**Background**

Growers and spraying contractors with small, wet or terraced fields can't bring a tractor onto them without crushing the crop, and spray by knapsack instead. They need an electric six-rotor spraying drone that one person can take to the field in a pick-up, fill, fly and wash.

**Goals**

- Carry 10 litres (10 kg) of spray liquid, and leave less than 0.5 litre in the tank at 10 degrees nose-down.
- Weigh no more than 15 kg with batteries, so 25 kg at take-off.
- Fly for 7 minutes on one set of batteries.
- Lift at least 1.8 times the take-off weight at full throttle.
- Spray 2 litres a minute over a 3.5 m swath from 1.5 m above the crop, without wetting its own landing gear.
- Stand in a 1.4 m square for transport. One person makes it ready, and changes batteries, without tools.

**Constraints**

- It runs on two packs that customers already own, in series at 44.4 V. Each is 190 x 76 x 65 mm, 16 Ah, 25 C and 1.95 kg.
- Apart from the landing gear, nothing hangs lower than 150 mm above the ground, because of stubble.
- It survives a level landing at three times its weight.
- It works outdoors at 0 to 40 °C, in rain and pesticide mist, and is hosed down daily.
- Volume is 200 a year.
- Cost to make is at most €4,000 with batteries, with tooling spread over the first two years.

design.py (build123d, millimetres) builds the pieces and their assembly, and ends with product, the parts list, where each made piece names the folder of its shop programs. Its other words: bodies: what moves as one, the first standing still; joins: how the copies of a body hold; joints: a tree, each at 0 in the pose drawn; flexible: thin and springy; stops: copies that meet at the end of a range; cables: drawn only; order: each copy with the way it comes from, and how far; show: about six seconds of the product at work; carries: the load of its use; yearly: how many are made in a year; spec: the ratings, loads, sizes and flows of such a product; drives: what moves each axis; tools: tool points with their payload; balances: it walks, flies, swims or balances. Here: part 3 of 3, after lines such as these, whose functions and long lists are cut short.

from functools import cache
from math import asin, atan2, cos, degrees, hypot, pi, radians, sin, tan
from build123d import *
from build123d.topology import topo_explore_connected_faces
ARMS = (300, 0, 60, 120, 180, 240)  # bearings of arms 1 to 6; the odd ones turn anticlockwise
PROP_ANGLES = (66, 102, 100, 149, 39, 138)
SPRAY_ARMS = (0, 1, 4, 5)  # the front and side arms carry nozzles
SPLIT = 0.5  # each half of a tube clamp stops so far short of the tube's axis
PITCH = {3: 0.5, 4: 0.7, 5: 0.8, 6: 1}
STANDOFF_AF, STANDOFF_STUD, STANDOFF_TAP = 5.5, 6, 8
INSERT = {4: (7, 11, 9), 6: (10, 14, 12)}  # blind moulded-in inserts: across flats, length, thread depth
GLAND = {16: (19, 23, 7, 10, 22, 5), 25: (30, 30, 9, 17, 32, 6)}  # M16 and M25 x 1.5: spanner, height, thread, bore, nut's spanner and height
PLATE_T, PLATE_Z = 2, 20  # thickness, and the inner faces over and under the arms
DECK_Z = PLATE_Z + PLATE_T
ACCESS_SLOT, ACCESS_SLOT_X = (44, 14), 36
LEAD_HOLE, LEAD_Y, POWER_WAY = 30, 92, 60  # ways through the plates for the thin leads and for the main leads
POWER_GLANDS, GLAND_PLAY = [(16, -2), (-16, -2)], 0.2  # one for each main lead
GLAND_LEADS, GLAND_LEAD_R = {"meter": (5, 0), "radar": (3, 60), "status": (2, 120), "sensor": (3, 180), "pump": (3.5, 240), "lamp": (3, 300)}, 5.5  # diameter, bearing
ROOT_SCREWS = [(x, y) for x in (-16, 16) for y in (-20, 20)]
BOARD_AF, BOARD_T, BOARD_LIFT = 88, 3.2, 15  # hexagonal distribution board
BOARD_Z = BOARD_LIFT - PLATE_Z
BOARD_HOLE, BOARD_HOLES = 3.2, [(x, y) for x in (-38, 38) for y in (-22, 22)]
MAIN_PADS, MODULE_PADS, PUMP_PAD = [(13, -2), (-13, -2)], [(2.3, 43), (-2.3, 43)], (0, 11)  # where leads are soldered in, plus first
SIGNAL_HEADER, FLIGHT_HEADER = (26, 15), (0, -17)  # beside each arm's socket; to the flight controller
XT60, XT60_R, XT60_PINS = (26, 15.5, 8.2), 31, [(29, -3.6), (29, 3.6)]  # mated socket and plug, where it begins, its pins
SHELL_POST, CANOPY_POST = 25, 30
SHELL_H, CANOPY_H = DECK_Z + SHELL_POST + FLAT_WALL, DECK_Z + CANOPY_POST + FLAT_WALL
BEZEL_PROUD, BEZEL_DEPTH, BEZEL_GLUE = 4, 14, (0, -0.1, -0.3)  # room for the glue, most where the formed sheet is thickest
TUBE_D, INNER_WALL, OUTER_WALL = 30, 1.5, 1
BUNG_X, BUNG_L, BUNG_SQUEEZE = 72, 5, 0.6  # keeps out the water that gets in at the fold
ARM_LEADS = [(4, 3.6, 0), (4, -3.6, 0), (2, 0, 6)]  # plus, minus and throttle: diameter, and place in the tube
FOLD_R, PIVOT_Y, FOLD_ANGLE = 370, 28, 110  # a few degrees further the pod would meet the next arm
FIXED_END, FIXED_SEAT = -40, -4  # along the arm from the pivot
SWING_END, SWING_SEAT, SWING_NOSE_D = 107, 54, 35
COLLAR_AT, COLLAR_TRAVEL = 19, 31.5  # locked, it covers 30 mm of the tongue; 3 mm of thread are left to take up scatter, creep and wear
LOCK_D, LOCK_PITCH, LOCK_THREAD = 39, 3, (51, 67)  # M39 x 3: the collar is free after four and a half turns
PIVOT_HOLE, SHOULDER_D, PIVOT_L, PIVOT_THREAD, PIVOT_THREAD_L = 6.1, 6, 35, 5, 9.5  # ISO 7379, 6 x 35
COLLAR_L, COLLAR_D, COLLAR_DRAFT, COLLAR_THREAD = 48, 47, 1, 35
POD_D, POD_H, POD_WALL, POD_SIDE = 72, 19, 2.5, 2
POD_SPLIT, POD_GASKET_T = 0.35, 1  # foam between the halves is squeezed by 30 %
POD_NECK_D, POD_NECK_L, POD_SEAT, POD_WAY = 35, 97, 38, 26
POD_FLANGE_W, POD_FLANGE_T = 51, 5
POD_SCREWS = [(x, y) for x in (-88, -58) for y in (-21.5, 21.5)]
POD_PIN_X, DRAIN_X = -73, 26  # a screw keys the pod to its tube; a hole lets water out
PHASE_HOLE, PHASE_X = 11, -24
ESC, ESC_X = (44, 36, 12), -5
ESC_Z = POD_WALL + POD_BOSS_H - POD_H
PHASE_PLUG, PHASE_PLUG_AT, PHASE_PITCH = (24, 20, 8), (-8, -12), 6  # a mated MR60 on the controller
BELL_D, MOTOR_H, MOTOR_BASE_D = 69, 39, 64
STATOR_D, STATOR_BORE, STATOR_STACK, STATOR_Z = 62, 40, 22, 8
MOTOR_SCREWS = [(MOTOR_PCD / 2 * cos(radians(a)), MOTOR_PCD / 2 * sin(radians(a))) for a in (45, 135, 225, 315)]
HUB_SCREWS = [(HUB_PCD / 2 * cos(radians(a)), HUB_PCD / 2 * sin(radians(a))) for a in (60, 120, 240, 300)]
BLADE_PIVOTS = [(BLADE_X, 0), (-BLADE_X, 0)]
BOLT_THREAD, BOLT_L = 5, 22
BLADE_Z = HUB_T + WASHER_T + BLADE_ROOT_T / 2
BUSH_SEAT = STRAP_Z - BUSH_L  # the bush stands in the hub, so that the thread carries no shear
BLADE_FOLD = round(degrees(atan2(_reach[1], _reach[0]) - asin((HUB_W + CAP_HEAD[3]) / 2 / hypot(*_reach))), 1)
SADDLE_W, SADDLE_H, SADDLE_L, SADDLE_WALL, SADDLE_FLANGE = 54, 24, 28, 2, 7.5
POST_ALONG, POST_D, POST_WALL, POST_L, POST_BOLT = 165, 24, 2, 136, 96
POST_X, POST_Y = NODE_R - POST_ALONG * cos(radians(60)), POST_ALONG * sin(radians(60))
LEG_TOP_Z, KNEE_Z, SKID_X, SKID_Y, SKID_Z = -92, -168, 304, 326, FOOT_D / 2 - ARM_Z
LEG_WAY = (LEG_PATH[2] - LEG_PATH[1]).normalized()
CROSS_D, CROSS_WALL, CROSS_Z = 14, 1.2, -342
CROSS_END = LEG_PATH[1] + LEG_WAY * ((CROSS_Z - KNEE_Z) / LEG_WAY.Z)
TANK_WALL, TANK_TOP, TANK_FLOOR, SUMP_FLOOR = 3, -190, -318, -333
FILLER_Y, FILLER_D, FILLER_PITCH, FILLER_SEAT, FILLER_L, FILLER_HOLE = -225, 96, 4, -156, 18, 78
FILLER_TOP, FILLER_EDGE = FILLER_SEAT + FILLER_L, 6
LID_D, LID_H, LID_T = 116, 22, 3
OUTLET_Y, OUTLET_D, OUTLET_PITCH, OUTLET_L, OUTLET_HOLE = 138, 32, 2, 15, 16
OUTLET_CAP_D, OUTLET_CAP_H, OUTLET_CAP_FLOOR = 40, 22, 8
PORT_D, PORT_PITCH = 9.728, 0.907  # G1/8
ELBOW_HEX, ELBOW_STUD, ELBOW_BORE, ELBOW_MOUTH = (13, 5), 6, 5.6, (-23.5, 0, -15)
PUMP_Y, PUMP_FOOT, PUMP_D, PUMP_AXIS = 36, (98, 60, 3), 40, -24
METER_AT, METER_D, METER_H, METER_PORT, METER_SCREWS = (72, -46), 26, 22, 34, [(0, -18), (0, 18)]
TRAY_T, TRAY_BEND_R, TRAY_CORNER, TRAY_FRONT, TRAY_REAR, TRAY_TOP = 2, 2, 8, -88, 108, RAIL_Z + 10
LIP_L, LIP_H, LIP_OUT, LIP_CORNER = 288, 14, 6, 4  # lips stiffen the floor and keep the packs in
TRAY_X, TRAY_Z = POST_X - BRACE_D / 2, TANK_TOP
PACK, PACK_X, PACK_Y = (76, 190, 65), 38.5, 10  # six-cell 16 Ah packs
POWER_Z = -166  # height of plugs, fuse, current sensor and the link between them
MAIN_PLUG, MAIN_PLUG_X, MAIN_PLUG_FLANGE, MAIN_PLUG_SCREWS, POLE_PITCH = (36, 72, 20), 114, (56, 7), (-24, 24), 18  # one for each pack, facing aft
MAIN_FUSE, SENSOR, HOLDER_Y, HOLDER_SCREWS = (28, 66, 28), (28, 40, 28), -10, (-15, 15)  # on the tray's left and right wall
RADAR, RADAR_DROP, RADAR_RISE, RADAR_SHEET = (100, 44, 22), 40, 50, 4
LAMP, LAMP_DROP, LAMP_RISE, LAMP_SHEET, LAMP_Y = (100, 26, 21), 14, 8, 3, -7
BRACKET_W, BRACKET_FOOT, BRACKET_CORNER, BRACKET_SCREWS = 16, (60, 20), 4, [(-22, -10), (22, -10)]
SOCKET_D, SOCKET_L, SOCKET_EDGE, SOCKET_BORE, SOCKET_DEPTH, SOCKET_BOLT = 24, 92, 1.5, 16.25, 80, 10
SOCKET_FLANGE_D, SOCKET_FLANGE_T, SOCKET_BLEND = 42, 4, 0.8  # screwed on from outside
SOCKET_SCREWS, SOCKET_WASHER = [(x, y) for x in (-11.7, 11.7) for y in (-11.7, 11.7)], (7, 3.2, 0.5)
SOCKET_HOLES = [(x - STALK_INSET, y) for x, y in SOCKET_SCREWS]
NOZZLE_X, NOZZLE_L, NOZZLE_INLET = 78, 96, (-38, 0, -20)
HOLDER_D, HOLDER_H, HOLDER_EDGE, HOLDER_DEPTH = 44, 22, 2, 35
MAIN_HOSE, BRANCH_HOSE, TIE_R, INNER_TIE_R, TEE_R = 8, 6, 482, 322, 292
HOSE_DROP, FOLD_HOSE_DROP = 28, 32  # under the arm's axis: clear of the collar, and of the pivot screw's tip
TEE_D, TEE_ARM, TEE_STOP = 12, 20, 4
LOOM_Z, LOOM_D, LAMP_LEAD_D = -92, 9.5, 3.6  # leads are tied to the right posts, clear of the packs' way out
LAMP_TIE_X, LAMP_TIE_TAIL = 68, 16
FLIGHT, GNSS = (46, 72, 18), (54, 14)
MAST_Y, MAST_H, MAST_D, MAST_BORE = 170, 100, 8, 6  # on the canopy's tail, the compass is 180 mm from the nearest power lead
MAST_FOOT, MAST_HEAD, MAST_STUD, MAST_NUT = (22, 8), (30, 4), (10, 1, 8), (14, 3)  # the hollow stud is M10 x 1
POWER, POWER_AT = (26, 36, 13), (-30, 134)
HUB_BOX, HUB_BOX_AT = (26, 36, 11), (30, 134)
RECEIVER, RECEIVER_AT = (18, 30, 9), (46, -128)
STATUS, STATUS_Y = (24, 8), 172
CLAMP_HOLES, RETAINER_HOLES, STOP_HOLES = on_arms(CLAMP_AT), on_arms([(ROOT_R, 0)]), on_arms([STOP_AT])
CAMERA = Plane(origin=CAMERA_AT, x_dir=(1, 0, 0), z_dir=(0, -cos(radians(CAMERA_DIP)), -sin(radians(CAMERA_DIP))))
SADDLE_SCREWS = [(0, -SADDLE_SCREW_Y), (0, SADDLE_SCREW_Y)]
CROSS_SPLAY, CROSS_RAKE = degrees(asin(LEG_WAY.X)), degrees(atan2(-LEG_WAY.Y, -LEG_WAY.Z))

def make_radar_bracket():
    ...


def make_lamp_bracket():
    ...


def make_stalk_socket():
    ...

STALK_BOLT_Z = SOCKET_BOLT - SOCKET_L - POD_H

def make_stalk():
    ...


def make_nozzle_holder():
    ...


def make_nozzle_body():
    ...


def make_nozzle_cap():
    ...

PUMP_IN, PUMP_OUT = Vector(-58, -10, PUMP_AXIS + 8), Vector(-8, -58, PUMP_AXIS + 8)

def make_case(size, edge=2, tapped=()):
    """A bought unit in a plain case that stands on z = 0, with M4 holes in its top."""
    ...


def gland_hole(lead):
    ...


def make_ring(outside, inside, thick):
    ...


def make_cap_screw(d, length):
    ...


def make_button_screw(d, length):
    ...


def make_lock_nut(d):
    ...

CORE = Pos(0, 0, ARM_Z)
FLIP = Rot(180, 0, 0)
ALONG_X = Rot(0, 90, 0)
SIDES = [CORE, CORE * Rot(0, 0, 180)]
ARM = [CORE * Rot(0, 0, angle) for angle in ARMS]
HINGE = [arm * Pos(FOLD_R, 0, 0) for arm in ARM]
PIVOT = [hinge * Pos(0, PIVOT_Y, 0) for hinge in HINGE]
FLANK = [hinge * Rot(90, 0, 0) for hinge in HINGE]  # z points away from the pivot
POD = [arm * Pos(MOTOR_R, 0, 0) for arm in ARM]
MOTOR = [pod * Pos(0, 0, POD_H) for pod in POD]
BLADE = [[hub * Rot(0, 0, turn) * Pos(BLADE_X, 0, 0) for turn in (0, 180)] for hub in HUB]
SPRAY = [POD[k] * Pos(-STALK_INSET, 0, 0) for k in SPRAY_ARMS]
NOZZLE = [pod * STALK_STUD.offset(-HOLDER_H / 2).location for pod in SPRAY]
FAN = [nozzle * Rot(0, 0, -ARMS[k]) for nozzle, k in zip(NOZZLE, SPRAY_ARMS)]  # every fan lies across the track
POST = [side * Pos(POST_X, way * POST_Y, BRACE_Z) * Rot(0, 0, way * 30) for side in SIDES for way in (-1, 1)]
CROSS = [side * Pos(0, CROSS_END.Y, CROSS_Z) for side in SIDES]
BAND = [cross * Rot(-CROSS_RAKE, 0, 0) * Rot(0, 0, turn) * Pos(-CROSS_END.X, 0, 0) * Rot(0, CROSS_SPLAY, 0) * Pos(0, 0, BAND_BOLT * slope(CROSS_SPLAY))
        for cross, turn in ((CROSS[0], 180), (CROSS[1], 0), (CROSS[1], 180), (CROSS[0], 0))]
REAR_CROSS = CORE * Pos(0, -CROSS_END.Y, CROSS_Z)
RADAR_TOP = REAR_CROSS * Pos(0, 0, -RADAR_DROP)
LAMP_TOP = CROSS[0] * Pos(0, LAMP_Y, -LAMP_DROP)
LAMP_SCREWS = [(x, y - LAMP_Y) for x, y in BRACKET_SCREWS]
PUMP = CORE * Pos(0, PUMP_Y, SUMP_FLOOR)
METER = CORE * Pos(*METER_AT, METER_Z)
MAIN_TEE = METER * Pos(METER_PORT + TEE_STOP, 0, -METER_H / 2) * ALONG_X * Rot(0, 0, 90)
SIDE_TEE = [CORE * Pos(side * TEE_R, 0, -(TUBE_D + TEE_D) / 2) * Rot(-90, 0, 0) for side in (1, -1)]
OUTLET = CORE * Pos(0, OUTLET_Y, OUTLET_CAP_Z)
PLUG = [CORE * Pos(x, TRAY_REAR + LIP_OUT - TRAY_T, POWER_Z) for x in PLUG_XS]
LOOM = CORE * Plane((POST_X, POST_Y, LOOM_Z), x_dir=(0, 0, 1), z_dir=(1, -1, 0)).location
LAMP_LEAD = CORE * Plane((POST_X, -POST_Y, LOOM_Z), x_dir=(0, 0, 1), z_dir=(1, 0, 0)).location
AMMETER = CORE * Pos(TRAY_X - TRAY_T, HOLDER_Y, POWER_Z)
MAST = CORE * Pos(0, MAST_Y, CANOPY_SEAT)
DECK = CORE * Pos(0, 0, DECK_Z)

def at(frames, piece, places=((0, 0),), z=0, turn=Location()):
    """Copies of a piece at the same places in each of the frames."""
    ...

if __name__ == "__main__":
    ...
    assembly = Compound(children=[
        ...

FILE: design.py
        *at(SPRAY, make_stalk_socket(), z=-POD_H - SOCKET_L),  # Stalk socket
        *at(SPRAY, make_ring(*SOCKET_WASHER), SOCKET_SCREWS, -POD_H - SOCKET_FLANGE_T, FLIP),  # Socket washer
        *at(SPRAY, make_cap_screw(3, 10), SOCKET_SCREWS, -POD_H - SOCKET_FLANGE_T - SOCKET_WASHER[2], FLIP),  # Socket screw
        *at(SPRAY, make_stalk()),  # Stalk
        *at(SPRAY, make_button_screw(3, 30), [(SOCKET_D / 2, 0)], STALK_BOLT_Z, ALONG_X),  # Stalk screw
        *at(SPRAY, make_lock_nut(3), [(-SOCKET_D / 2, 0)], STALK_BOLT_Z, ALONG_X * FLIP),  # Stalk nut
        *at(NOZZLE, make_nozzle_holder(), z=HOLDER_H / 2),  # Nozzle holder
        *at(NOZZLE, make_nozzle_body()),  # Nozzle body
        *at(FAN, make_nozzle_cap()),  # Nozzle cap
        *at(NOZZLE, make_lock_nut(6), z=HOLDER_H),  # Nozzle nut
        *at(RADAR_TOP, make_radar_bracket()),  # Radar bracket
        *at(RADAR_TOP, make_case(RADAR, 5, BRACKET_SCREWS), z=-RADAR[2]),  # Radar
        *at(RADAR_TOP, make_button_screw(4, 12), BRACKET_SCREWS, RADAR_SHEET),  # Radar screw
        *at([REAR_CROSS, CROSS[0]], make_button_screw(4, 25), [(0, -CROSS_D / 2)], turn=Rot(90, 0, 0)),  # Bracket screw
        *at([REAR_CROSS * Pos(0, RADAR_SHEET, 0), CROSS[0] * Pos(0, LAMP_SHEET, 0)], make_lock_nut(4), [(0, CROSS_D / 2)], turn=Rot(-90, 0, 0)),  # Bracket nut
        *at(LAMP_TOP, make_case(LAMP, 2, LAMP_SCREWS), z=-LAMP[2]),  # Work lamp
        *at(CROSS[0], make_lamp_bracket(), z=-LAMP_DROP),  # Lamp bracket
        *at(LAMP_TOP, make_button_screw(4, 10), LAMP_SCREWS, LAMP_SHEET),  # Lamp screw
    ])


# ================================================================ the product
X, Y, Z = Vector(1, 0, 0), Vector(0, 1, 0), Vector(0, 0, 1)
BLACK, ANODISED, COATED, RED, NATURAL, STEEL = "black plastic", "black anodised", "black paint", "#8e1626 plastic", "#e9e7dc plastic", "blackened steel"
SIX = range(len(ARMS))


def point(frame, *xyz):
    return (frame * Pos(*xyz)).position


def heading(frame, *xyz):
    return (point(frame, *xyz) - frame.position).normalized()


def copies(name, count, k=0):
    """The names of the k-th set of so many copies."""
    return [f"{name}-{k * count + i + 1}" for i in range(count)]


def blade_copies(k):
    return copies("Blade CW" if k % 2 else "Blade CCW", 2, k // 2)


def thread(d, start, end, male=False, pitch=None):
    return {"male": male, "d": d, "pitch": pitch or PITCH[d], "from": start, "to": end}


def tapped(d, places, z0, z1):
    return [thread(d, (x, y, z0), (x, y, z1)) for x, y in places]


def bought(name, material, finish, grams, **more):
    return {"bought": name, "material": material, "finish": finish, "grams": grams, **more}


def standoff(length, stud=False):
    lower = thread(3, (0, 0, 0), (0, 0, -STANDOFF_STUD), True) if stud else thread(3, (0, 0, 0), (0, 0, min(STANDOFF_TAP, length / 2)))
    return bought(f"hexagon standoff M3 x {length}, {'male' if stud else 'female'}-female, 5.5 across flats, aluminium", "aluminium", ANODISED, round(0.06 * length, 1),
                  threads=[lower, thread(3, (0, 0, length), (0, 0, length - min(STANDOFF_TAP, length / 2)))])


def insert(d, grams):
    flats, length, depth = INSERT[d]
    return bought(f"blind hexagon insert M{d} x {length} for rotational moulding, {flats} across flats, grooved, brass", "brass", "brass", grams, threads=tapped(d, [(0, 0)], 0, depth))


def gland(name, d, text, grams, nut_grams):
    return {name: bought(text, "PA6", BLACK, grams, threads=[thread(d, (0, 0, 0), (0, 0, -GLAND[d][2]), True, 1.5)]),
            f"{name} nut": bought(f"locknut M{d} x 1.5, nylon", "PA6", BLACK, nut_grams, threads=[thread(d, (0, 0, 0), (0, 0, GLAND[d][5]), False, 1.5)])}


TUBE, PROFILE, SHEET, NYLON, LAMINATE, ACETAL = "aluminium 6061-T6", "aluminium 6063-T6", "aluminium 5052-H32", "PA6-GF30", "phenolic laminate", "acetal (POM)"
SPRING_STRIP, BUSH_STEEL, BAND_STEEL = "stainless spring steel 301", "stainless steel 303", "stainless steel 304"
MADE = {  # material, finish, threads
    "Lower plate": (TUBE, ANODISED, []),
    "Upper plate": (TUBE, ANODISED, []),
    "Access plate": (LAMINATE, BLACK, []),
    "Root clamp": (PROFILE, ANODISED, tapped(3, ROOT_SCREWS, SPLIT, PLATE_Z)),
    "Root cap": (PROFILE, ANODISED, tapped(3, [(0, 0)], PLATE_Z, TUBE_D / 2)),
    "Distribution board": ("FR4", BLACK, []),
    "Lower shell": ("ASA", RED, []),
    "Canopy": ("ASA", RED, []),
    "Arm seal": ("rubber EPDM", "black rubber", []),
    "Camera bezel": ("PA12", "#a8a0a4 plastic", []),
    "Inner arm": (TUBE, ANODISED, []),
    "Arm bung": ("rubber EPDM", "black rubber", []),
    "Outer arm": (TUBE, ANODISED, []),
    "Fixed hinge": (NYLON, BLACK, []),
    "Swing hinge": (NYLON, BLACK, [thread(LOCK_D, (LOCK_THREAD[1], 0, 0), (LOCK_THREAD[0], 0, 0), True, LOCK_PITCH)]),
    "Lock collar": (NYLON, BLACK, [thread(LOCK_D, (0, 0, COLLAR_THREAD), (0, 0, COLLAR_L), False, LOCK_PITCH)]),
    "Collar catch": (SPRING_STRIP, STEEL, []),
    "Motor mount": ("aluminium A380", COATED, []),
    "Pod base": ("aluminium A380", COATED, tapped(3, POD_SCREWS, POD_SPLIT, POD_SPLIT + POD_FLANGE_T) + tapped(3, [(POD_PIN_X, 0)], POD_NECK_D / 2, TUBE_D / 2)
                 + tapped(3, SOCKET_HOLES, POD_H, -ESC_Z)),
    "Pod gasket": ("foam", "black rubber", []),
    "Lens": ("PC", "#35d07a clear plastic", []),
    "Propeller hub": (TUBE, ANODISED, tapped(BOLT_THREAD, BLADE_PIVOTS, BUSH_SEAT, 0)),
    "Blade bush": (BUSH_STEEL, "stainless steel", []),
    "Hub strap": (SHEET, ANODISED, []),
    "Saddle": (PROFILE, COATED, tapped(4, SADDLE_SCREWS, -SPLIT, -SADDLE_FLANGE)),
    "Saddle cap": (PROFILE, ANODISED, []),
    "Brace": (TUBE, COATED, []),
    "Post": (TUBE, COATED, []),
    "Rail": (TUBE, COATED, []),
    "Rail sleeve": (TUBE, COATED, []),
    "Cross sleeve": (TUBE, COATED, []),
    "Leg frame": (TUBE, COATED, []),
    "Cross tube": (TUBE, COATED, []),
    "Leg clamp": (BAND_STEEL, STEEL, []),
    "Battery tray": (SHEET, ANODISED, []),
    "Battery pad": ("rubber EPDM", "black rubber", []),
    "Radar bracket": (SHEET, ANODISED, []),
    "Lamp bracket": (SHEET, ANODISED, []),
    "Tank": ("HDPE", NATURAL, []),
    "Filler neck": ("HDPE", NATURAL, [thread(FILLER_D, (0, 0, FILLER_L), (0, 0, 0), True, FILLER_PITCH)]),
    "Outlet neck": ("HDPE", NATURAL, [thread(OUTLET_D, (0, 0, OUTLET_L), (0, 0, 0), True, OUTLET_PITCH)]),
    "Outlet cap": (ACETAL, "#c9a820 plastic", [thread(OUTLET_D, (0, 0, OUTLET_CAP_H), (0, 0, OUTLET_CAP_FLOOR), False, OUTLET_PITCH),
                                               thread(PORT_D, (0, 0, 0), (0, 0, OUTLET_CAP_FLOOR), False, PORT_PITCH)]),
    "Outlet gasket": ("silicone", "white rubber", []),
    "Stalk socket": (ACETAL, BLACK, []),
    "Stalk": (TUBE, ANODISED, []),
    "Nozzle holder": (ACETAL, BLACK, []),
}
FASTENERS = {
    "Plate screw": "ISO4762 M3x8", "Clamp screw": "ISO4762 M3x30", "Retaining screw": "ISO4762 M3x10", "Access screw": "ISO4762 M3x8",
    "Board screw": "ISO4762 M3x8", "Shell screw": "ISO7380 M3x8", "Canopy screw": "ISO7380 M3x8", "Pivot nut": "ISO7040 M5", "Blade bolt": f"ISO4762 M{BOLT_THREAD}x{BOLT_L}",
    "Pod screw": "ISO4762 M3x10", "Pod pin screw": "ISO7380 M3x5", "Motor screw": "ISO4762 M4x10", "Hub screw": "ISO4762 M3x18", "Saddle screw": "ISO4762 M4x12",
    "Leg screw": "ISO7380 M4x35", "Leg nut": "ISO10511 M4", "Cross screw": "ISO7380 M4x12", "Cross nut": "ISO10511 M4",
    "Tray screw": "ISO7380 M4x30", "Tray nut": "ISO10511 M4", "Plug screw": "ISO7380 M3x8", "Holder screw": "ISO7380 M3x8",
    "Tank screw": "ISO7380 M6x14", "Floor screw": "ISO4762 M4x10", "Socket screw": "ISO4762 M3x10", "Socket washer": "ISO7089 M3",
    "Stalk screw": "ISO7380 M3x30", "Stalk nut": "ISO10511 M3", "Nozzle nut": "ISO7040 M6",
    "Radar screw": "ISO7380 M4x12", "Bracket screw": "ISO7380 M4x25", "Bracket nut": "ISO10511 M4", "Lamp screw": "ISO7380 M4x10",
}


def needs_patch(name):
    """Every screw that has no lock nut."""
    return name.endswith(("screw", "bolt")) and name.split()[0] + " nut" not in FASTENERS


OUTRUNNER = "brushless outrunner motor 6222, 170 KV, 50 V, 60 A, rated 1.8 N m at 40 C, on two 698 bearings"

CONTROLLER = "potted field-oriented speed controller 80 A, 60 V, with position LED"
DIAPHRAGM_PUMP = "brushless motor 48 V 60 W with driver and diaphragm pump, 5 l/min, with internal bypass that opens at 4 bar"
SPRAY_NOZZLE = "flat-fan spray nozzle 90-015 with turnable tip, screen and anti-drip valve, 6 mm push-in"  # 45 + 7 degrees of lean pass outside the skids at 58
SWIVEL_ELBOW = "swivel elbow for spray liquids, push-in 8 mm, stud G1/8 with sealing ring"
SIGNAL_GLAND = "cable gland M25 x 1.5 with sealing ring and six-hole insert, nylon, IP68"
TANK_LID = "tank lid with gasket and breather valve, thread 96 x 4"
SEAM_FOAM = "self-adhesive closed-cell EPDM foam strip 3 x 3"
HOLDER_THREADS = [thread(3, (0, y, 0), (-7, y, 0)) for y in HOLDER_SCREWS]
BOUGHT = {
    "Stop post": standoff(2 * PLATE_Z), "Spacer post": standoff(2 * PLATE_Z), "Board post": standoff(BOARD_LIFT),
    "Shell post": standoff(SHELL_POST, True), "Canopy post": standoff(CANOPY_POST, True),
    "Tank insert": insert(6, 7), "Floor insert": insert(4, 3),
    **gland("Power gland", 16, "cable gland M16 x 1.5 with sealing ring, cable 4.5 to 10 mm, nylon, IP68", 6.4, 1.3),
    **gland("Signal gland", 25, SIGNAL_GLAND, 16.1, 2.8), "Signal gland seal": bought(SIGNAL_GLAND, "rubber", "black rubber", 3.2),
    "Inner rivet": bought("blind rivet 3 x 10, dome, aluminium", "aluminium AlMg3.5", "aluminium", 0.4, set=True),
    "Outer rivet": bought("blind rivet 3 x 6, dome, aluminium", "aluminium AlMg3.5", "aluminium", 0.3, set=True),
    "Pivot screw": bought(f"shoulder screw {SHOULDER_D} x {PIVOT_L}, M{PIVOT_THREAD}, ISO 7379, 12.9, zinc flake", "alloy steel 12.9", STEEL, 11.5,
                          threads=[thread(PIVOT_THREAD, (0, 0, -PIVOT_L), (0, 0, -PIVOT_L - PIVOT_THREAD_L), True)]),
    "Pivot spring": bought("disc spring DIN 2093 A, 12.5 x 6.2 x 0.7, 660 N, stainless", SPRING_STRIP, "stainless steel", 0.5, flexible=True),
    "Pivot shim": bought("shim ring 6 x 12 x 1, stainless, DIN 988", "stainless steel 304", "stainless steel", 0.7),
    "Pivot washer": bought("large washer ISO7093 M5, 15 x 1, stainless", "stainless steel 304", "black stainless steel", 1.2),
    "Tank washer": bought("large washer ISO7093 M6, 18 x 1.6, stainless", "stainless steel 304", "black stainless steel", 2.8),
    "End seam strip": bought(f"{SEAM_FOAM}, end length", "foam", "black rubber", 0.3),
    "Side seam strip": bought(f"{SEAM_FOAM}, side length", "foam", "black rubber", 0.3),
    "Grommet": bought("rubber grommet for a 30 mm hole, 30 x 24, 2 mm panel", "rubber", "black rubber", 4.2, flexible=True),
    "Lead bush": bought("flanged rubber cable bush for an 11 mm hole", "rubber", "black rubber", 0.3),
    "Arm connector": bought("XT60PW board socket with its keyed XT60 plug, 60 A", "PA6", "yellow plastic", 8),
    "Phase plug": bought("MR60 keyed three-pole plug and socket, 60 A", "PA6", "yellow plastic", 7),
    "Camera": bought("bullet camera 14 mm, 5 V 1 W", "aluminium", BLACK, 12),
    "Damping pad": bought("self-adhesive damping foam pad 3 mm", "foam", "grey rubber", 2),
    "Flight controller": bought("agricultural flight controller 5 V 3 W with gyroscopes, accelerometers, barometer, pulse input and status output", "aluminium", "grey anodised", 90),
    "Satellite receiver": bought("GNSS receiver and compass module 5 V 1 W", "ABS", BLACK, 42),
    "Mast": bought("GNSS mast 100 mm with sealing ring and hollow stud M10 x 1", "aluminium", ANODISED, 18, threads=[thread(MAST_STUD[0], (0, 0, 0), (0, 0, -MAST_STUD[2]), True, MAST_STUD[1])]),
    "Mast nut": bought("panel nut M10 x 1, 14 across flats", "aluminium", ANODISED, 0.8, threads=[thread(MAST_STUD[0], (0, 0, 0), (0, 0, MAST_NUT[1]), False, MAST_STUD[1])]),
    "Power module": bought("power module 60 V in, 5 V 3 A and 12 V 3 A out, with fuse", "aluminium", ANODISED, 28),
    "Bus hub": bought("CAN bus hub 12 V with switched lamp output", "ABS", BLACK, 16),
    "Radio receiver": bought("radio receiver and video link 2.4 GHz, 5 V 1 W", "ABS", BLACK, 12),
    "Status lamp": bought("status LED module 5 V 0.5 W", "PC", "white plastic", 6),
    "Speed controller": bought(CONTROLLER, "aluminium", "grey anodised", 60),
    "Position lamp": bought(CONTROLLER, "PC", "#35d07a plastic", 2),
    "Motor carrier": bought(OUTRUNNER, "aluminium 7075", ANODISED, 56, threads=tapped(4, MOTOR_SCREWS, 0, 9)),
    "Motor stator": bought(OUTRUNNER, "copper on silicon steel", "copper", 225),
    "Motor bearing": bought(OUTRUNNER, "bearing steel 100Cr6", "steel", 7),
    "Motor bell": bought(OUTRUNNER, "aluminium and steel", ANODISED, 150, threads=tapped(3, HUB_SCREWS, MOTOR_H, MOTOR_H - 7)),
    "Motor circlip": bought(OUTRUNNER, "spring steel", STEEL, 0.2),
    "Blade CCW": bought("folding propeller blade 24 x 8, anticlockwise, carbon-filled nylon", NYLON, BLACK, 36),
    "Blade CW": bought("folding propeller blade 24 x 8, clockwise, carbon-filled nylon", NYLON, BLACK, 36),
    "Blade washer": bought("PTFE washer 8 x 16 x 0.5", "PTFE", "white plastic", 0.2),
    "Blade shim": bought("shim washer 8 x 16 x 0.5, stainless", "stainless steel 304", "stainless steel", 0.6),
    "Blade spring": bought("disc spring DIN 2093 C, 16 x 8.2 x 0.4, 154 N, stainless", SPRING_STRIP, "stainless steel", 0.47, flexible=True),
    "Battery": bought("lithium polymer battery pack 6S 22.2 V 16 Ah 25 C with protection and thermistor", "lithium polymer", "dark grey plastic", 1950),
    "Battery strap": bought("hook-and-loop battery strap 20 x 550", "fabric", "black fabric", 10),
    "Main plug": bought("anti-spark battery connector, two poles, keyed, 250 A, 400 A for 10 s: flanged socket with its plug", "PA6", BLACK, 90,
                        threads=[thread(3, (x, 0, 0), (x, -MAIN_PLUG_FLANGE[1], 0)) for x in MAIN_PLUG_SCREWS]),
    "Main fuse": bought("slow bolt-down fuse 200 A 58 V in a covered holder", "PA6", BLACK, 45, threads=HOLDER_THREADS),
    "Current sensor": bought("potted Hall current sensor 400 A, CAN, 12 V 0.3 W", "PA6", BLACK, 40, threads=HOLDER_THREADS),
    "Strainer": bought("filler strainer basket for a 78 mm opening", "PP", "white plastic", 16),
    "Lid gasket": bought(TANK_LID, "silicone", "white rubber", 8),
    "Tank lid": bought(TANK_LID, "PP", BLACK, 55, threads=[thread(FILLER_D, (0, 0, -LID_H), (0, 0, -LID_T), False, FILLER_PITCH)]),
    "Elbow stud": bought(SWIVEL_ELBOW, "stainless steel 316", "stainless steel", 8, threads=[thread(PORT_D, (0, 0, 0), (0, 0, ELBOW_STUD), True, PORT_PITCH)]),
    "Outlet elbow": bought(SWIVEL_ELBOW, ACETAL, "#c9a820 plastic", 6),
    "Pump": bought(DIAPHRAGM_PUMP, "PP-GF30", BLACK, 260),
    "Pump rotor": bought(DIAPHRAGM_PUMP, "stainless steel 304", "steel", 80),
    "Flow meter": bought("pulse flow meter 0.2 to 6 l/min, 5 V", ACETAL, BLACK, 22),
    "Main tee": bought("push-in reducing tee 6-8-6 mm", ACETAL, NATURAL, 8),
    "Side tee": bought("push-in tee 6 mm", ACETAL, BLACK, 7),
    **{f"{use} tie": bought("UV-stabilised black cable tie 4.8 x 200", "pa66", BLACK, 1.2) for use in ("Tee", "Arm", "Lamp", "Loom", "Lead")},
    "Hose tie": bought("UV-stabilised black cable tie 4.8 x 200 with stand-off", "pa66", BLACK, 1.5),
    "Foot sleeve": bought("landing skid foam sleeve 20 x 42 x 190, NBR", "foam", "dark grey rubber", 12),
    "Nozzle body": bought(SPRAY_NOZZLE, ACETAL, BLACK, 42, threads=[thread(6, (0, 0, HOLDER_H + 9), (0, 0, HOLDER_H - 4), True)]),
    "Nozzle cap": bought(SPRAY_NOZZLE, ACETAL, "#1f6b55 plastic", 12),
    "Radar": bought("height radar 24 GHz, 0.6 to 18 m, CAN, 12 V 2 W", "PC", "dark grey plastic", 95, threads=tapped(4, BRACKET_SCREWS, RADAR[2], RADAR[2] - 9)),
    "Work lamp": bought("LED work lamp bar 12 V 6 W", "aluminium", BLACK, 60, threads=tapped(4, LAMP_SCREWS, LAMP[2], LAMP[2] - 9)),
}

# ---------------------------------------------------------------- bodies and joints
UNLOCKED = 360 * COLLAR_TRAVEL / LOCK_PITCH
SQUARE = [(angle - prop) % 180 - 90 for angle, prop in zip(ARMS, PROP_ANGLES)]  # the turn that sets each propeller across its arm
SENSE = [-1 if k % 2 else 1 for k in SIX]
bodies = {"frame": ["Lower plate-1"], "pump rotor": ["Pump rotor-1"], "lid": ["Tank lid-1", "Lid gasket-1"], "elbow": ["Outlet elbow-1"]}
joints = [{"name": "pump", "type": "hinge", "on": "frame", "moves": "pump rotor", "at": point(PUMP, 0, 0, PUMP_AXIS), "axis": X},
          {"name": "lid", "type": "screw", "on": "frame", "moves": "lid", "at": point(CORE, 0, FILLER_Y, FILLER_TOP), "axis": Z,
           "pitch": FILLER_PITCH, "range": [0, 1800], "comes_out": True},
          {"name": "swivel", "type": "hinge", "on": "frame", "moves": "elbow", "at": OUTLET.position, "axis": Z}]  # the cap turns while the hose stays
stops = []
drives = [{"joint": "pump", "by": ["Pump-1", "Pump rotor-1"], "rated": 0.15, "peak": 0.3, "speed": 18000}]
for k in SIX:
    n, after = k + 1, (k + 1) % len(ARMS)
    bodies[f"arm {n}"] = [f"{name}-{n}" for name in ("Swing hinge", "Outer arm", "Motor mount", "Lead bush", "Pod base", "Lens", "Speed controller", "Phase plug", "Position lamp", "Motor carrier", "Motor stator")]
    bodies[f"arm {n}"] += copies("Outer rivet", 2, k) + copies("Pod gasket", 2, k) + [f"Pod pin screw-{n}"] + copies("Pod screw", 4, k) + copies("Motor screw", 4, k) + copies("Motor bearing", 2, k)
    bodies[f"collar {n}"] = [f"Lock collar-{n}"]
    bodies[f"rotor {n}"] = [f"{name}-{n}" for name in ("Motor bell", "Motor circlip", "Propeller hub", "Hub strap")]
    bodies[f"rotor {n}"] += copies("Hub screw", 4, k) + copies("Blade washer", 4, k) + [copy for part in ("bush", "shim", "spring", "bolt") for copy in copies(f"Blade {part}", 2, k)]
    joints += [
        {"name": f"fold {n}", "type": "hinge", "on": "frame", "moves": f"arm {n}", "at": point(HINGE[k], 0, PIVOT_Y, 0), "axis": Z, "range": [0, FOLD_ANGLE],
         "after": {f"collar {n}": UNLOCKED, f"rotor {n}": SQUARE[k], f"rotor {after + 1}": SQUARE[after]}, "holds_by": [f"Lock collar-{n}", f"Fixed hinge-{n}"]},
        # it stays on the arm: off its thread it slides on until its crests stop on the outer rivets; they are drawn at the major diameter
        {"name": f"collar {n}", "type": "screw", "on": f"arm {n}", "moves": f"collar {n}", "at": HINGE[k].position, "axis": heading(ARM[k], X),
         "pitch": LOCK_PITCH, "range": [0, UNLOCKED], "holds_by": [f"Lock collar-{n}", f"Swing hinge-{n}"]},
        {"name": f"rotor {n}", "type": "hinge", "on": f"arm {n}", "moves": f"rotor {n}", "at": MOTOR[k].position, "axis": Z}]
    stops += [{"joint": f"fold {n}", "at": angle, "between": [f"Swing hinge-{n}", f"Fixed hinge-{n}"]} for angle in (0, FOLD_ANGLE)]
    # 170 KV gives 0.056 N m an ampere: 1.44 N m at 26 A lifts 47 N, 3 N m at 54 A lifts 98 N
    drives += [{"joint": f"rotor {n}", "by": [f"Motor stator-{n}", f"Motor bell-{n}"], "rated": 1.8, "peak": 3, "speed": 36000}]
    for side, copy, place, washer in zip("ab", blade_copies(k), BLADE[k], copies("Blade washer", 4, k)[1::2]):
        bodies[f"blade {n}{side}"] = [copy]
        joints += [{"name": f"blade {n}{side}", "type": "hinge", "on": f"rotor {n}", "moves": f"blade {n}{side}", "at": point(place, 0, 0, BLADE_Z), "axis": Z,
                    "range": [-BLADE_FOLD, BLADE_FOLD], "holds_by": [washer, copy]}]
for i, k in enumerate(SPRAY_ARMS):
    bodies[f"arm {k + 1}"] += copies("Socket screw", 4, i) + copies("Socket washer", 4, i) + [
        f"{name}-{i + 1}" for name in ("Stalk socket", "Stalk", "Stalk screw", "Stalk nut", "Nozzle holder", "Nozzle body", "Nozzle cap", "Nozzle nut", "Hose tie")]

# ---------------------------------------------------------------- joins
joins = [[a + "-1", b + "-1", "glue"] for a, b in (  # bezel and camera are bonded; the others sit on double-sided tape that is not drawn
    ("Damping pad", "Access plate"), ("Flight controller", "Damping pad"), ("Satellite receiver", "Mast"), ("Power module", "Upper plate"),
    ("Bus hub", "Upper plate"), ("Radio receiver", "Upper plate"), ("Status lamp", "Lower shell"), ("Camera bezel", "Lower shell"), ("Camera", "Camera bezel"))]
joins += [[copy, "Distribution board-1", "solder"] for copy in copies("Arm connector", 6)]
joins += [["Tank-1", copy, "overmould"] for copy in copies("Tank insert", 4) + copies("Floor insert", 6)]
joins += [[strap, held, "tie"] for strap in copies("Battery strap", 2) for held in copies("Battery", 2)]  # through the tray's slots, closed by hook and loop
joins += [[neck, "Tank-1", "weld"] for neck in ("Filler neck-1", "Outlet neck-1")]  # spin welds
joins += [["Main tee-1", "Flow meter-1", "press"]]  # the push-in collet and O-ring grip the stem
joins += [[f"Lead bush-{k + 1}", f"Motor mount-{k + 1}", "press"] for k in SIX]
joins += [[f"Arm bung-{k + 1}", f"Inner arm-{k + 1}", "press"] for k in SIX]
joins += [[f"Phase plug-{k + 1}", f"Speed controller-{k + 1}", "glue"] for k in SIX]  # its socket is set in the controller's potting
joins += [[gasket, f"Pod base-{k + 1}", "glue"] for k in SIX for gasket in copies("Pod gasket", 2, k)]
SEAM_STRIPS = copies("End seam strip", 2) + copies("Side seam strip", 4)
joins += [[strip, "Lower shell-1", "glue"] for strip in SEAM_STRIPS]
joins += [["Lead tie-1", "Post-1", "tie"], ["Loom tie-1", "Post-2", "tie"], ["Lamp tie-1", "Cross tube-1", "tie"], ["Arm tie-1", "Inner arm-1", "tie"], ["Arm tie-2", "Inner arm-6", "tie"]]
joins += [[pad, "Battery tray-1", "glue"] for pad in copies("Battery pad", 2)]
joins += [[f"Speed controller-{k + 1}", f"Pod base-{k + 1}", "glue"] for k in SIX]  # heat-conducting potting fills the room under it and is not drawn
for k in SIX:  # epoxy, and two rivets each
    joins += [[f"Inner arm-{k + 1}", f"Fixed hinge-{k + 1}", "glue"], [f"Outer arm-{k + 1}", f"Swing hinge-{k + 1}", "glue"]]
for i, k in enumerate(SPRAY_ARMS):
    joins += [[f"Hose tie-{i + 1}", f"Outer arm-{k + 1}", "tie"]]
for side in (0, 1):  # TIG welds
    saddles, leg = copies("Saddle", 3, side), f"Leg frame-{side + 1}"
    for brace, post, end in zip(copies("Brace", 2, side), copies("Post", 2, side), saddles[::2]):
        joins += [[brace, end, "weld"], [brace, saddles[1], "weld"], [post, brace, "weld"], [f"Rail-{side + 1}", post, "weld"]]
    joins += [[f"Cross sleeve-{side + 1}", f"Cross tube-{side + 1}", "weld"]]
    joins += [[sleeve, f"Rail-{side + 1}", "weld"] for sleeve in copies("Rail sleeve", 2, side)]
    joins += [[sleeve, leg, "glue"] for sleeve in copies("Foot sleeve", 2, side)] + [[clamp, leg, "clamp"] for clamp in copies("Leg clamp", 2, side)]
    joins += [[f"Tee tie-{side + 1}", held, "tie"] for held in (f"Inner arm-{3 * side + 2}", f"Side tee-{side + 1}")]


# ---------------------------------------------------------------- order of assembly
def put(names, way=None, travel=40, **more):
    return {"put": [names] if isinstance(names, str) else names, **({"from": way, "travel": travel} if way else {}), **more}


def group(name, *steps):
    return {"group": name, "steps": list(steps)}


def arm_steps(k):
    n, out, flank = k + 1, heading(ARM[k], X), heading(FLANK[k], Z)
    outer, springs = copies("Outer rivet", 2, k), copies("Pivot spring", 2, k)
    return [group(f"inner arm {n}", put(f"Inner arm-{n}"), put(f"Fixed hinge-{n}", out), put(f"Collar catch-{n}", flank), put(copies("Inner rivet", 2, k), flank),
                  put(f"Arm seal-{n}", -out, 170), put(f"Arm bung-{n}", -out)),
            put(f"@inner arm {n}", Z),
            group(f"outer arm {n}", put(f"Swing hinge-{n}"), put(f"Lock collar-{n}", out, 100), put(f"Outer arm-{n}", out, 60), put(outer[0], flank), put(outer[1], -flank)),
            put(f"@outer arm {n}", out, 70),
            group(f"pivot {n}", put(f"Pivot screw-{n}"), put(springs[0], -Z, 50), put(springs[1], -Z, 50), put(f"Pivot shim-{n}", -Z, 50)),
            put(f"@pivot {n}", Z, 50), put(f"Pivot washer-{n}", -Z), put(f"Pivot nut-{n}", -Z)]


def pod_steps(k):
    n, out = k + 1, heading(ARM[k], X)
    motor = [f"Motor {part}-{n}" for part in ("carrier", "stator", "bell", "circlip")] + copies("Motor bearing", 2, k)
    socket, stalk = [], []
    if k in SPRAY_ARMS:
        i = SPRAY_ARMS.index(k)
        along, up = heading(NOZZLE[i], X), heading(NOZZLE[i], Z)
        socket = [put(f"Stalk socket-{i + 1}", -Z), put(copies("Socket washer", 4, i), -Z, 100), put(copies("Socket screw", 4, i), -Z, 100)]
        stalk = [put(f"Stalk-{i + 1}", -Z, 60), put(f"Stalk screw-{i + 1}", out), put(f"Stalk nut-{i + 1}", -out), put(f"Nozzle holder-{i + 1}", along, 50),
                 put([f"Nozzle body-{i + 1}", f"Nozzle cap-{i + 1}"], -up), put(f"Nozzle nut-{i + 1}", up), put(f"Hose tie-{i + 1}", in_place="tied")]
    return [group(f"lower pod {n}", put(f"Pod base-{n}"), *socket, put([f"Speed controller-{n}", f"Position lamp-{n}"], Z), put(f"Phase plug-{n}", Z),
                  put(f"Lens-{n}", Z), put(copies("Pod gasket", 2, k), Z)),
            group(f"upper pod {n}", put(f"Motor mount-{n}"), put(f"Lead bush-{n}", -Z), put(motor, Z), put(copies("Motor screw", 4, k), -Z)),
            put(f"@lower pod {n}", -Z), put(f"@upper pod {n}", Z), put(f"Pod pin screw-{n}", -Z), put(copies("Pod screw", 4, k), Z), *stalk]


def side_frame_steps(side):
    saddles, braces, out = copies("Saddle", 3, side), copies("Brace", 2, side), heading(SIDES[side], X)
    return [group(f"side frame {side + 1}", put(f"Rail-{side + 1}"), put(copies("Rail sleeve", 2, side), out), put(copies("Post", 2, side), Z), put(braces, Z), put(saddles, Z)),
            put(f"@side frame {side + 1}", -Z, 60)]


def leg_steps(side):
    """The foam sleeves are slid on over the tube's ends; each frame goes into its two posts by itself."""
    leg = f"Leg frame-{side + 1}"
    clamps = [put(clamp, heading(band, -X)) for clamp, band in zip(copies("Leg clamp", 2, side), BAND[2 * side:])]
    return [group(f"leg {side + 1}", put(leg), put(copies("Foot sleeve", 2, side), along=leg), *clamps), put(f"@leg {side + 1}", -Z, 300)]


def bolted(name, ways):
    """A screw from each of the ways, and its nut from the other side."""
    return [step for i, way in enumerate(ways) for step in (put(f"{name} screw-{i + 1}", way), put(f"{name} nut-{i + 1}", -way, 15))]


order = [
    put("Lower plate-1"), put("Grommet-1", Z), put(copies("Root clamp", 6), Z), put(copies("Stop post", 6) + copies("Board post", 4) + copies("Spacer post", 6), Z),
    put(copies("Plate screw", len(CLAMP_HOLES + STOP_HOLES + BOARD_HOLES)), -Z), put(copies("Shell post", 6), -Z),
    group("board", put("Distribution board-1"), put(copies("Arm connector", 6), Z)), put("@board", Z), put(copies("Board screw", 4), Z),
    *[step for k in SIX for step in arm_steps(k)],
    put(copies("Root cap", 6), Z), put("Upper plate-1", Z), put("Grommet-2", Z), put(copies("Clamp screw", 24) + copies("Retaining screw", 6), Z), put(copies("Canopy post", 6), Z),
    group("lower shell", put("Lower shell-1"), put(copies("Power gland", 2), -Z), put(["Signal gland-1", "Signal gland seal-1"], -Z),
          put(copies("Power gland nut", 2) + ["Signal gland nut-1"], Z), put("Status lamp-1", -Z), put("Camera bezel-1", CAMERA.z_dir), put("Camera-1", CAMERA.z_dir)),
    put("@lower shell", -Z, 70), put(copies("Shell screw", 6), -Z),
    *side_frame_steps(0), *side_frame_steps(1), put(copies("Saddle cap", 6), Z), put(copies("Saddle screw", 12), Z),
    group("tank", put("Tank-1"), put(copies("Tank insert", 4), Z), put(copies("Floor insert", 6), -Z),  # these are moulded in
          put("Filler neck-1", Z), put("Outlet neck-1", -Z), put("Battery tray-1", Z), put(copies("Tank washer", 4), Z), put(copies("Tank screw", 4), Z), put(copies("Battery pad", 2), Z),
          put(copies("Main plug", 2), path=[Y * -45, Z * 80]), put(copies("Plug screw", 4), Y),
          put(["Current sensor-1", "Main fuse-1"], Z, 80), put(copies("Holder screw", 2), X), put(copies("Holder screw", 2, 1), -X),
          put(["Pump-1", "Pump rotor-1"], -Z), put("Flow meter-1", -Z), put(copies("Floor screw", 6), -Z), put("Main tee-1", X),
          put("Outlet gasket-1", -Z), put("Outlet cap-1", -Z), put(["Elbow stud-1", "Outlet elbow-1"], -Z), put("Strainer-1", Z, 60), put(["Tank lid-1", "Lid gasket-1"], Z)),
    put("@tank", -Z, 80), *bolted("Tray", [X, X, -X, -X]),
    *leg_steps(0), *leg_steps(1), *bolted("Leg", [heading(post, X) for post in POST]),
    *[step for n, cross in enumerate(CROSS, 1) for step in (group(f"cross {n}", put(f"Cross tube-{n}"), put(f"Cross sleeve-{n}", Y)),
                                                            put(f"@cross {n}", heading(cross * Rot(-CROSS_RAKE, 0, 0), -Z), 60))],
    *bolted("Cross", [heading(band, -Y) for band in BAND]),
    group("radar", put("Radar-1"), put("Radar bracket-1", Z), put(copies("Radar screw", 2), Z)), put("@radar", Y),
    group("lamp", put("Work lamp-1"), put("Lamp bracket-1", Z), put(copies("Lamp screw", 2), Z)), put("@lamp", -Z), *bolted("Bracket", [-Y, -Y]),
    *[step for k in SIX for step in pod_steps(k)],
    put(copies("Side tee", 2), -Z, 300), put(copies("Tee tie", 2) + copies("Arm tie", 2) + ["Lamp tie-1", "Loom tie-1", "Lead tie-1"], in_place="tied"),
    put("Access plate-1", Z), put(copies("Access screw", 6), Z), put("Damping pad-1", Z),
    put(["Flight controller-1", "Power module-1", "Bus hub-1", "Radio receiver-1"], Z),
    group("canopy", put("Canopy-1"), put("Mast-1", Z), put("Mast nut-1", -Z, 60), put("Satellite receiver-1", Z)),
    put(SEAM_STRIPS, Z), put("@canopy", Z, 80), put(copies("Canopy screw", 6), Z),
    put(copies("Propeller hub", 6), Z), put(copies("Hub screw", 24), Z), put(copies("Blade bush", 12), Z), put(copies("Blade washer", 24)[0::2], Z),
    put(copies("Blade CCW", 6) + copies("Blade CW", 6), Z), put(copies("Blade washer", 24)[1::2], Z), put(copies("Blade shim", 12), Z), put(copies("Blade spring", 12), Z),
    put(copies("Hub strap", 6), Z), put(copies("Blade bolt", 12), Z),
    put(copies("Battery", 2), path=[Z * (LIP_H - TRAY_T), Y * 300]), put(copies("Battery strap", 2), in_place="tied"),
]


# ---------------------------------------------------------------- cables and hoses
# Supply rails
#   44.4 V, 95 A in hover with a full tank, 324 A with all six rotors at their peak: two 400 A packs, each on its own 250 A plug, in series through
#   current sensor and 200 A slow fuse > distribution board, on 25 mm2 silicone leads (220 A). The fuse is the weakest link, and all bear the peak for 10 s;
#   the flight controller reads the sensor, and after that time holds the rail to 180 A. Pulling either plug at the tail cuts every drive.
#   12 V 3 A and 5 V 3 A: power module, fed from the board through a 2 A fuse > flight controller > bus hub.
# Loads
#   rotor motor 1 to 6, 54 A peak: three 12 AWG phase leads with an MR60 plug from its 80 A speed controller, which limits its own current
#   and has two 12 AWG leads from an XT60 on the board and a throttle lead
#   pump, 44.4 V 1.4 A: its own driver; a three-core lead (plus, minus, speed) from the board through a 3 A fuse
#   throttle and pump signals: a ribbon from the flight controller to the board
#   satellite receiver, radio receiver (5 V): leads to the flight controller; camera (5 V): lead to the radio receiver's video link
#   radar, work lamp, current sensor (12 V): leads through the rear gland to the bus hub
#   flow meter, status lamp (5 V): leads through the rear gland to the flight controller's pulse input and status output
# There are no brakes, encoders, fans or stop button: the pilot disarms by radio.
# Pump, sensors and avionics have keyed sockets of their own; the leads are drawn ending on their cases
def run(frame, *stops, body="frame"):
    """Points of a cable with its direction there, both given in a frame."""
    return [[body, point(frame, *place), heading(frame, Vector(way))] for place, way in stops]


def bent_run(frame, radius, *corners):
    """A run that is straight from corner to corner, and takes each on this radius."""
    corners = [Vector(corner) for corner in corners]
    ways = [(b - a).normalized() for a, b in zip(corners, corners[1:])]
    stops = [(corners[0], ways[0])]
    for corner, a, b in zip(corners[1:], ways, ways[1:]):
        setback = radius * (b - a).length / (b + a).length
        stops += [(corner - a * setback, a), (corner + b * setback, b)]
    return run(frame, *stops, (corners[-1], ways[-1]))


def cable(d, colour, *runs):
    return {"d": d, "finish": f"{colour} rubber", "through": [stop for part in runs for stop in part]}


def hose(d, *runs):
    return {**cable(d, "", *runs), "finish": "#dedcc8 plastic"}


MAIN_LEAD, AWG12, THIN, BRAID = 10, 4, 2, 10
SLACK_FROM, SLACK_R, SLACK_PITCH, SLACK_TURNS, GATHERED = 122, 10.5, 56, 3, 0.6
BOARD_TOP, ESC_MID, ESC_REAR = BOARD_Z + BOARD_T, ESC_Z + ESC[2] / 2, ESC_X - ESC[0] / 2
PACK_REAR, PLUG_Y, LINK_Y, MAIN_BEND = PACK_Y + PACK[1] / 2, PLUG[0].position.Y, TRAY_FRONT - 8, 3 * MAIN_LEAD
SUCTION_FROM = point(PUMP.inverse() * OUTLET, *ELBOW_MOUTH)
SUCTION_OUT, SUCTION_SAG, SUCTION_IN, SUCTION_BEND = 56, (-108, -22, -89), 46, 27  # the loop from elbow to pump: its three corners and their radius
DELIVERY_TO = point(PUMP.inverse() * METER, -METER_PORT, 0, -METER_H / 2)
DELIVERY_OUT, DELIVERY_IN, DELIVERY_BEND = 34, 18, 27  # from pump to flow meter: its two corners and their radius
FLIGHT_RISER_Y, FLIGHT_PORT_Z = LEAD_Y - 3, DECK_Z + 17  # where the 5 V leads rise, and their sockets in the flight controller's back
HOSE_Z, GLAND_Z = -(TUBE_D + BRANCH_HOSE + 1) / 2, -SHELL_H - GLAND[25][1]


def over_fold(k, y=0, z=0):
    return run(HINGE[k], ((FIXED_END - 10, y, z), X), ((FIXED_SEAT, y, z), X)) + run(HINGE[k], ((SWING_SEAT, y, z), X), ((SWING_END + 10, y, z), X), body=f"arm {k + 1}")


def through_arm(k, y, z, rise=0):
    """From an arm's bung to its speed controller. Three loose turns twist the pair, and give the 46 mm that folding draws out."""
    phase, lead = degrees(atan2(z, y)), SLACK_PITCH / (2 * pi)
    coil = [(Vector(SLACK_FROM + SLACK_PITCH * turn / 360, SLACK_R, 0).rotate(Axis.X, phase + turn), Vector(lead, 0, SLACK_R).rotate(Axis.X, phase + turn))
            for turn in range(0, 360 * SLACK_TURNS + 1, 90)]
    return (run(ARM[k], ((BUNG_X, y, z), X), ((BUNG_X + 2 * BUNG_L, y, z), X), *coil) + over_fold(k, GATHERED * y, GATHERED * z)
            + run(POD[k], ((-POD_NECK_L, y, z), X), ((ESC_REAR, y, ESC_MID + rise), X), body=f"arm {k + 1}"))


def phase_lead(k, pole, bearing, leaves):
    """Down from the stator through the bush, and round a loop that lets the pod open far enough to pull the plug."""
    start, way = Vector(PHASE_X, 0) + Vector(AWG12 / 2 / cos(radians(30)), 0).rotate(Axis.Z, bearing), X.rotate(Axis.Z, leaves)
    bend, level = 3 * AWG12, ESC_Z + ESC[2] + PHASE_PLUG[2] / 2
    end, loop = Vector(PHASE_PLUG_AT[0] + PHASE_PLUG[0] / 2, PHASE_PLUG_AT[1] + (1 - pole) * PHASE_PITCH, level), bend + pole * PHASE_PITCH
    return run(POD[k], (start + Z * (POD_H + STATOR_Z - 2.5), -Z), (start + Z * (level + bend), -Z), (start + way * bend + Z * level, way),
               (end + Y * 2 * loop, X), (end + (X + Y) * loop, -Y), (end, -X), body=f"arm {k + 1}")


def in_loom(across, out, way=1):
    """Along the rear right post and through its tie: upward, or with -1 downward."""
    return run(LOOM, *[((x, across, -out - (POST_D + LOOM_D) / 2), way * X) for x in (-55, 4)[::way]])


def in_gland(lead, z):
    return gland_hole(lead) + Vector(0, LEAD_Y, z)


def to_bus_hub(lead, port):
    """Up through the rear gland and both grommets, and over into the top of the hub."""
    end = Vector(HUB_BOX_AT[0] + port, HUB_BOX_AT[1] - port, DECK_Z + HUB_BOX[2])
    over = end - in_gland(lead, end.Z)
    return run(CORE, (in_gland(lead, GLAND_Z), Z), (in_gland(lead, DECK_Z + 6), Z), (end - over / 2 + Z * 15, over), (end, -Z))


def to_flight_controller(lead, port):
    """Up through the rear gland and both grommets, and forward into the flight controller."""
    return (run(CORE, (in_gland(lead, GLAND_Z), Z), (in_gland(lead, -DECK_Z), Z))
            + bent_run(CORE * Pos(port, 0, 0), 3 * GLAND_LEADS[lead][0], (0, FLIGHT_RISER_Y, PLATE_Z), (0, FLIGHT_RISER_Y, FLIGHT_PORT_Z), (0, FLIGHT[1] / 2, FLIGHT_PORT_Z)))


def to_nozzle(i):
    """It crosses the fold on the pivot's axis, so that folding draws out no hose."""
    k = SPRAY_ARMS[i]
    return (run(PIVOT[k], ((0, 0, -FOLD_HOSE_DROP), (6, 1, 0)))
            + run(ARM[k], ((TIE_R + 3, 0, -HOSE_DROP), X), ((590, 0, -115), (1, 0, -1.4)), body=f"arm {k + 1}")
            + run(NOZZLE[i], (NOZZLE_INLET, X), body=f"arm {k + 1}"))


cables = []
for k in SIX:
    for colour, (d, y, z) in zip(("red", "black"), ARM_LEADS):
        cables += [cable(d, colour, run(ARM[k], ((XT60_R + XT60[0], y, BOARD_TOP + XT60[2] / 2), X)), through_arm(k, y, z))]
    cables += [cable(THIN, "white", run(ARM[k], ((*SIGNAL_HEADER, BOARD_TOP), Z), ((38, 9, 10), (2, -1, 0))), through_arm(k, *ARM_LEADS[2][1:], 4))]
    cables += [{**cable(BRAID, "", over_fold(k)), "finish": "black fabric"}]  # a braided sleeve gathers the three leads over the fold and past the rivets
    cables += [cable(AWG12, "black", phase_lead(k, pole, *way)) for pole, way in enumerate(((300, 45), (60, 55), (180, 80)))]
for colours, side, pad, entry, plug in zip((("red", "black"), ("black", "red")), (1, -1), MAIN_PADS, POWER_GLANDS, PLUG):
    inner, outer = (side * (MAIN_PLUG_X + way * POLE_PITCH / 2) for way in (-1, 1))
    front, rear, under = PLUG_Y - MAIN_PLUG[1] / 2, PLUG_Y + MAIN_PLUG[1] / 2, -SHELL_H - GLAND[16][1] - MAIN_BEND
    for colour, x, loop in zip(colours, (inner, outer), (MAIN_BEND, MAIN_BEND + POLE_PITCH)):  # the pack's own leads
        cables += [cable(MAIN_LEAD, colour, run(CORE * Pos(x, rear, POWER_Z), ((-2 * side * loop, PACK_REAR - rear, 0), Y), ((-2 * side * loop, 0, 0), Y),
                                                ((-side * loop, loop, 0), side * X), ((0, 0, 0), -Y)))]
    knee = front - MAIN_BEND - 5
    cables += [cable(MAIN_LEAD, colours[0], bent_run(CORE, MAIN_BEND, (inner, front, POWER_Z), (inner, knee, POWER_Z), (inner, knee, under), (*entry, under), (*entry, -SHELL_H + 8)),
                     run(CORE, ((*pad, BOARD_Z), Z)))]
LINK_X = TRAY_X - TRAY_T - SENSOR[0] / 2
cables += [  # the series link: right plug > sensor > round the packs' noses > fuse > left plug
    cable(MAIN_LEAD, "black", run(PLUG[0], ((POLE_PITCH / 2, -MAIN_PLUG[1] / 2, 0), -Y)),
          bent_run(CORE * Pos(0, 0, POWER_Z), MAIN_BEND + 10, (LINK_X, HOLDER_Y + SENSOR[1] / 2, 0), (LINK_X, LINK_Y, 0), (-LINK_X, LINK_Y, 0), (-LINK_X, HOLDER_Y - MAIN_FUSE[1] / 2, 0))),
    cable(MAIN_LEAD, "red", run(CORE, ((-LINK_X, HOLDER_Y + MAIN_FUSE[1] / 2, POWER_Z), Y)), run(PLUG[1], ((-POLE_PITCH / 2, -MAIN_PLUG[1] / 2, 0), Y)))]
for colour, (x, y) in zip(("red", "black"), MODULE_PADS):
    cables += [cable(THIN, colour, run(CORE, ((x, y, BOARD_TOP), Z), ((x, y + 12, 7), Y), ((x - 2, LEAD_Y - 9, PLATE_Z - 2), Z), ((x - 20, 94, DECK_Z + 12), (-1, 1, 0))),
                     run(DECK, ((POWER_AT[0] + x, POWER_AT[1] - POWER[1] / 2, 7), Y)))]
cables += [
    cable(THIN, "grey", run(CORE, ((*FLIGHT_HEADER, BOARD_TOP), Z), ((18, -10, 9), (3, 1, 0)), ((ACCESS_SLOT_X, -4, DECK_Z), Z)), run(DECK, ((FLIGHT[0] / 2, -4, 13), -X))),
    cable(3, "black", run(DECK, ((POWER_AT[0] - 7, POWER_AT[1] - POWER[1] / 2, 8), -Y), ((-14, FLIGHT[1] / 2, 12), -Y))),
    cable(3, "black", run(DECK, ((HUB_BOX_AT[0], HUB_BOX_AT[1] - HUB_BOX[1] / 2, 7), -Y), ((14, FLIGHT[1] / 2, 12), -Y))),
    cable(3, "black", run(MAST, ((0, 0, MAST_H), -Z), ((0, 0, -MAST_STUD[2]), -Z)),  # with slack for lifting the canopy
          run(DECK, ((-14, MAST_Y - 2, 12), -X), ((-62, 125, 8), -Y), ((-40, 72, 20), (2, -1, 0)), ((0, FLIGHT[1] / 2, 12), -Y))),
    cable(3, "black", run(DECK, ((RECEIVER_AT[0], RECEIVER_AT[1] + RECEIVER[1] / 2, 6), Y), ((14, -FLIGHT[1] / 2, 12), Y))),
    cable(3, "black", run(CORE * CAMERA.location, ((0, 0, BEZEL_PROUD - 25), -Z)), run(CORE, ((18, -187, 10), (1, 0, 2))),  # it arches clear of the upper plate's cut edge
          run(DECK, ((40, -168, 12), (1, 2, 0)), ((RECEIVER_AT[0], RECEIVER_AT[1] - RECEIVER[1] / 2, 5), Y))),
    cable(THIN, "black", run(CORE, ((0, STATUS_Y - STATUS[0] / 2, -SHELL_H - 3), -Y), ((-3, 112, GLAND_Z - 12), -Y)), to_flight_controller("status", 0)),
    cable(3, "grey", run(RADAR_TOP, ((38, 14, 0), Z)), run(CORE, ((36, 238, CROSS_Z + 10), Z), ((90, 208, -255), (3, -1.5, 2))), in_loom(-2.3, 1.8),
          run(CORE, ((125, 152, -66), (-3, -1, 0)), ((22, 107, GLAND_Z - 16), (-2, -1, 0))), to_bus_hub("radar", -1)),
    cable(5, "#e0503a", run(METER, ((8, 10, -METER_H / 2 - 4), (1, 1, 0))),
          run(CORE, ((138, 50, -322), Y), ((100, 135, -326), (-1, 1.5, 0.2)), ((62, 194, -262), Z), ((108, 186, -210), (3, -1.5, 1.5))), in_loom(2, 0),
          run(CORE, ((122, 143, -64), (-3, -1, 0)), ((26, 99, GLAND_Z - 19), (-3, -1, 0))), to_flight_controller("meter", 8)),
    cable(3, "black", run(LAMP_TOP, ((LAMP[0] / 2, 8, -6), X)),
          run(CORE, ((LAMP_TIE_X, CROSS_END.Y, CROSS_Z - (CROSS_D + LAMP_LEAD_D) / 2), X), ((100, CROSS_END.Y + 9, CROSS_Z - 6), (5, 1, 1)),
              ((135, CROSS_END.Y + 9, CROSS_Z + 6), X), ((185, CROSS_END.Y + 8, CROSS_Z + 6), X), ((200, -197, -302), -LEG_WAY),
              ((POST_X - 15, -POST_Y, KNEE_Z), Z)), run(LAMP_LEAD, ((4, 0, -(POST_D + LAMP_LEAD_D) / 2), X)),
          run(CORE, ((80, -60, -SHELL_H - 8), (-1, 2, 0)), ((14, 70, GLAND_Z - 14), (-1, 1.5, 0))), to_bus_hub("lamp", 9)),
    cable(3, "grey", run(AMMETER, ((-SENSOR[0] / 2, 10, SENSOR[2] / 2), Z)),
          run(CORE, ((118, 62, GLAND_Z - 14), (-1, 1, 0)), ((-8, 70, GLAND_Z - 20), (-1, 1, 0))), to_bus_hub("sensor", -5)),

    cable(3.5, "dark grey", bent_run(CORE, 10.5, (*PUMP_PAD, BOARD_Z), (*PUMP_PAD, -DECK_Z - 6), in_gland("pump", -DECK_Z - 6), in_gland("pump", GLAND_Z - 24), (40, 96, GLAND_Z - 24)),
          run(CORE, ((132, 138, -68), (1, 1, 0))), in_loom(-2, -1.7, -1),
          run(CORE, ((192, 198, -285), -Z), ((160, 178, -362), (-2, -1, 0)), ((108, 140, -336), (-2, -2, 0))), run(PUMP, ((46, 14, PUMP_AXIS), -X))),
    # liquid: tank > pump > flow meter > main tee > side tees > nozzles
    hose(MAIN_HOSE, run(OUTLET, (ELBOW_MOUTH, -X), body="elbow"),  # slack enough not to kink, whichever way the elbow points
         bent_run(PUMP, SUCTION_BEND, SUCTION_FROM, SUCTION_FROM - X * SUCTION_OUT, SUCTION_SAG, PUMP_IN - X * SUCTION_IN, PUMP_IN)[1:]),
    hose(MAIN_HOSE, bent_run(PUMP, DELIVERY_BEND, PUMP_OUT, PUMP_OUT - Y * DELIVERY_OUT, DELIVERY_TO - X * DELIVERY_IN, DELIVERY_TO))]
for side, tee, beside, ahead in zip((1, -1), SIDE_TEE, (1, 2), (0, 3)):
    across = run(CORE, ((70, -104, -308), -X), ((-100, -70, -310), (-2, 1, 0))) if side < 0 else []
    cables += [
        hose(BRANCH_HOSE, run(MAIN_TEE, ((side * TEE_ARM, 0, 0), side * X)), across,
             run(CORE, ((side * 205, 15, -300), (side, 0, 1)), ((side * 238, 0, -70), Z)), run(tee, ((-side * TEE_ARM, 0, 0), side * X))),
        hose(BRANCH_HOSE, run(tee, ((side * TEE_ARM, 0, 0), side * X)), to_nozzle(beside)),
        hose(BRANCH_HOSE, run(tee, ((0, 0, -TEE_ARM), -Z)),
             run(CORE, ((side * 255, -48, -25), -side * X), ((side * 200, -90, -26), (-side, -2, 0)), ((side * 178, -152, -26), (-side, -2, 0)), ((side * 148, -232, -26), -Y)),
             run(ARM[SPRAY_ARMS[ahead]], ((INNER_TIE_R, 0, HOSE_Z), (6, 0, -1))), to_nozzle(ahead))]

product = {
    "name": "Six-rotor crop-spraying drone, 10 litres",
    "yearly": 200,
    "pieces": {
        **{name: {"folder": name.lower().replace(" ", "_"), "material": material, "finish": finish, **({"threads": threads} if threads else {}),
                  **({"flexible": True} if name in ("Collar catch", "Leg clamp") else {})}
           for name, (material, finish, threads) in MADE.items()},
        **{name: {"bought": f"{size}, stainless" + ", with locking patch" * needs_patch(name), "finish": "black stainless steel"} for name, size in FASTENERS.items()},
        **BOUGHT},
    "bodies": bodies,
    "joins": joins,
    "joints": joints,
    "stops": stops,
    "drives": drives,
    "cables": cables,
    "order": order,
    "balances": True,
    "tools": [{"on": "Tank-1", "at": point(CORE, 0, 0, (TANK_TOP + TANK_FLOOR) / 2), "payload_kg": 10}],
    "carries": [{"on": ["Tank-1"], "newtons": 100}],
    "spec": {"grams": 15000, "volts": 44.4,
             "flows": [{"of": "water", "in": point(CORE, 0, FILLER_Y, FILLER_SEAT), "out": point(NOZZLE[0], 0, 0, 10 - NOZZLE_L), "bore": 3}]},
    "show": [
        {"move": {**{f"collar {k + 1}": UNLOCKED for k in SIX}, **{f"rotor {k + 1}": SQUARE[k] for k in SIX}}, "seconds": 0.6},
        {"move": {f"fold {k + 1}": FOLD_ANGLE for k in SIX}, "seconds": 1.1},
        {"move": {f"fold {k + 1}": 0 for k in SIX}, "seconds": 1.1},
        {"move": {f"collar {k + 1}": 0 for k in SIX}, "seconds": 0.5},
        {"light": True, "seconds": 0.3},
        {"move": {**{f"rotor {k + 1}": 1800 * SENSE[k] for k in SIX}, "pump": 1440}, "seconds": 3.5, "steady": True}],
}
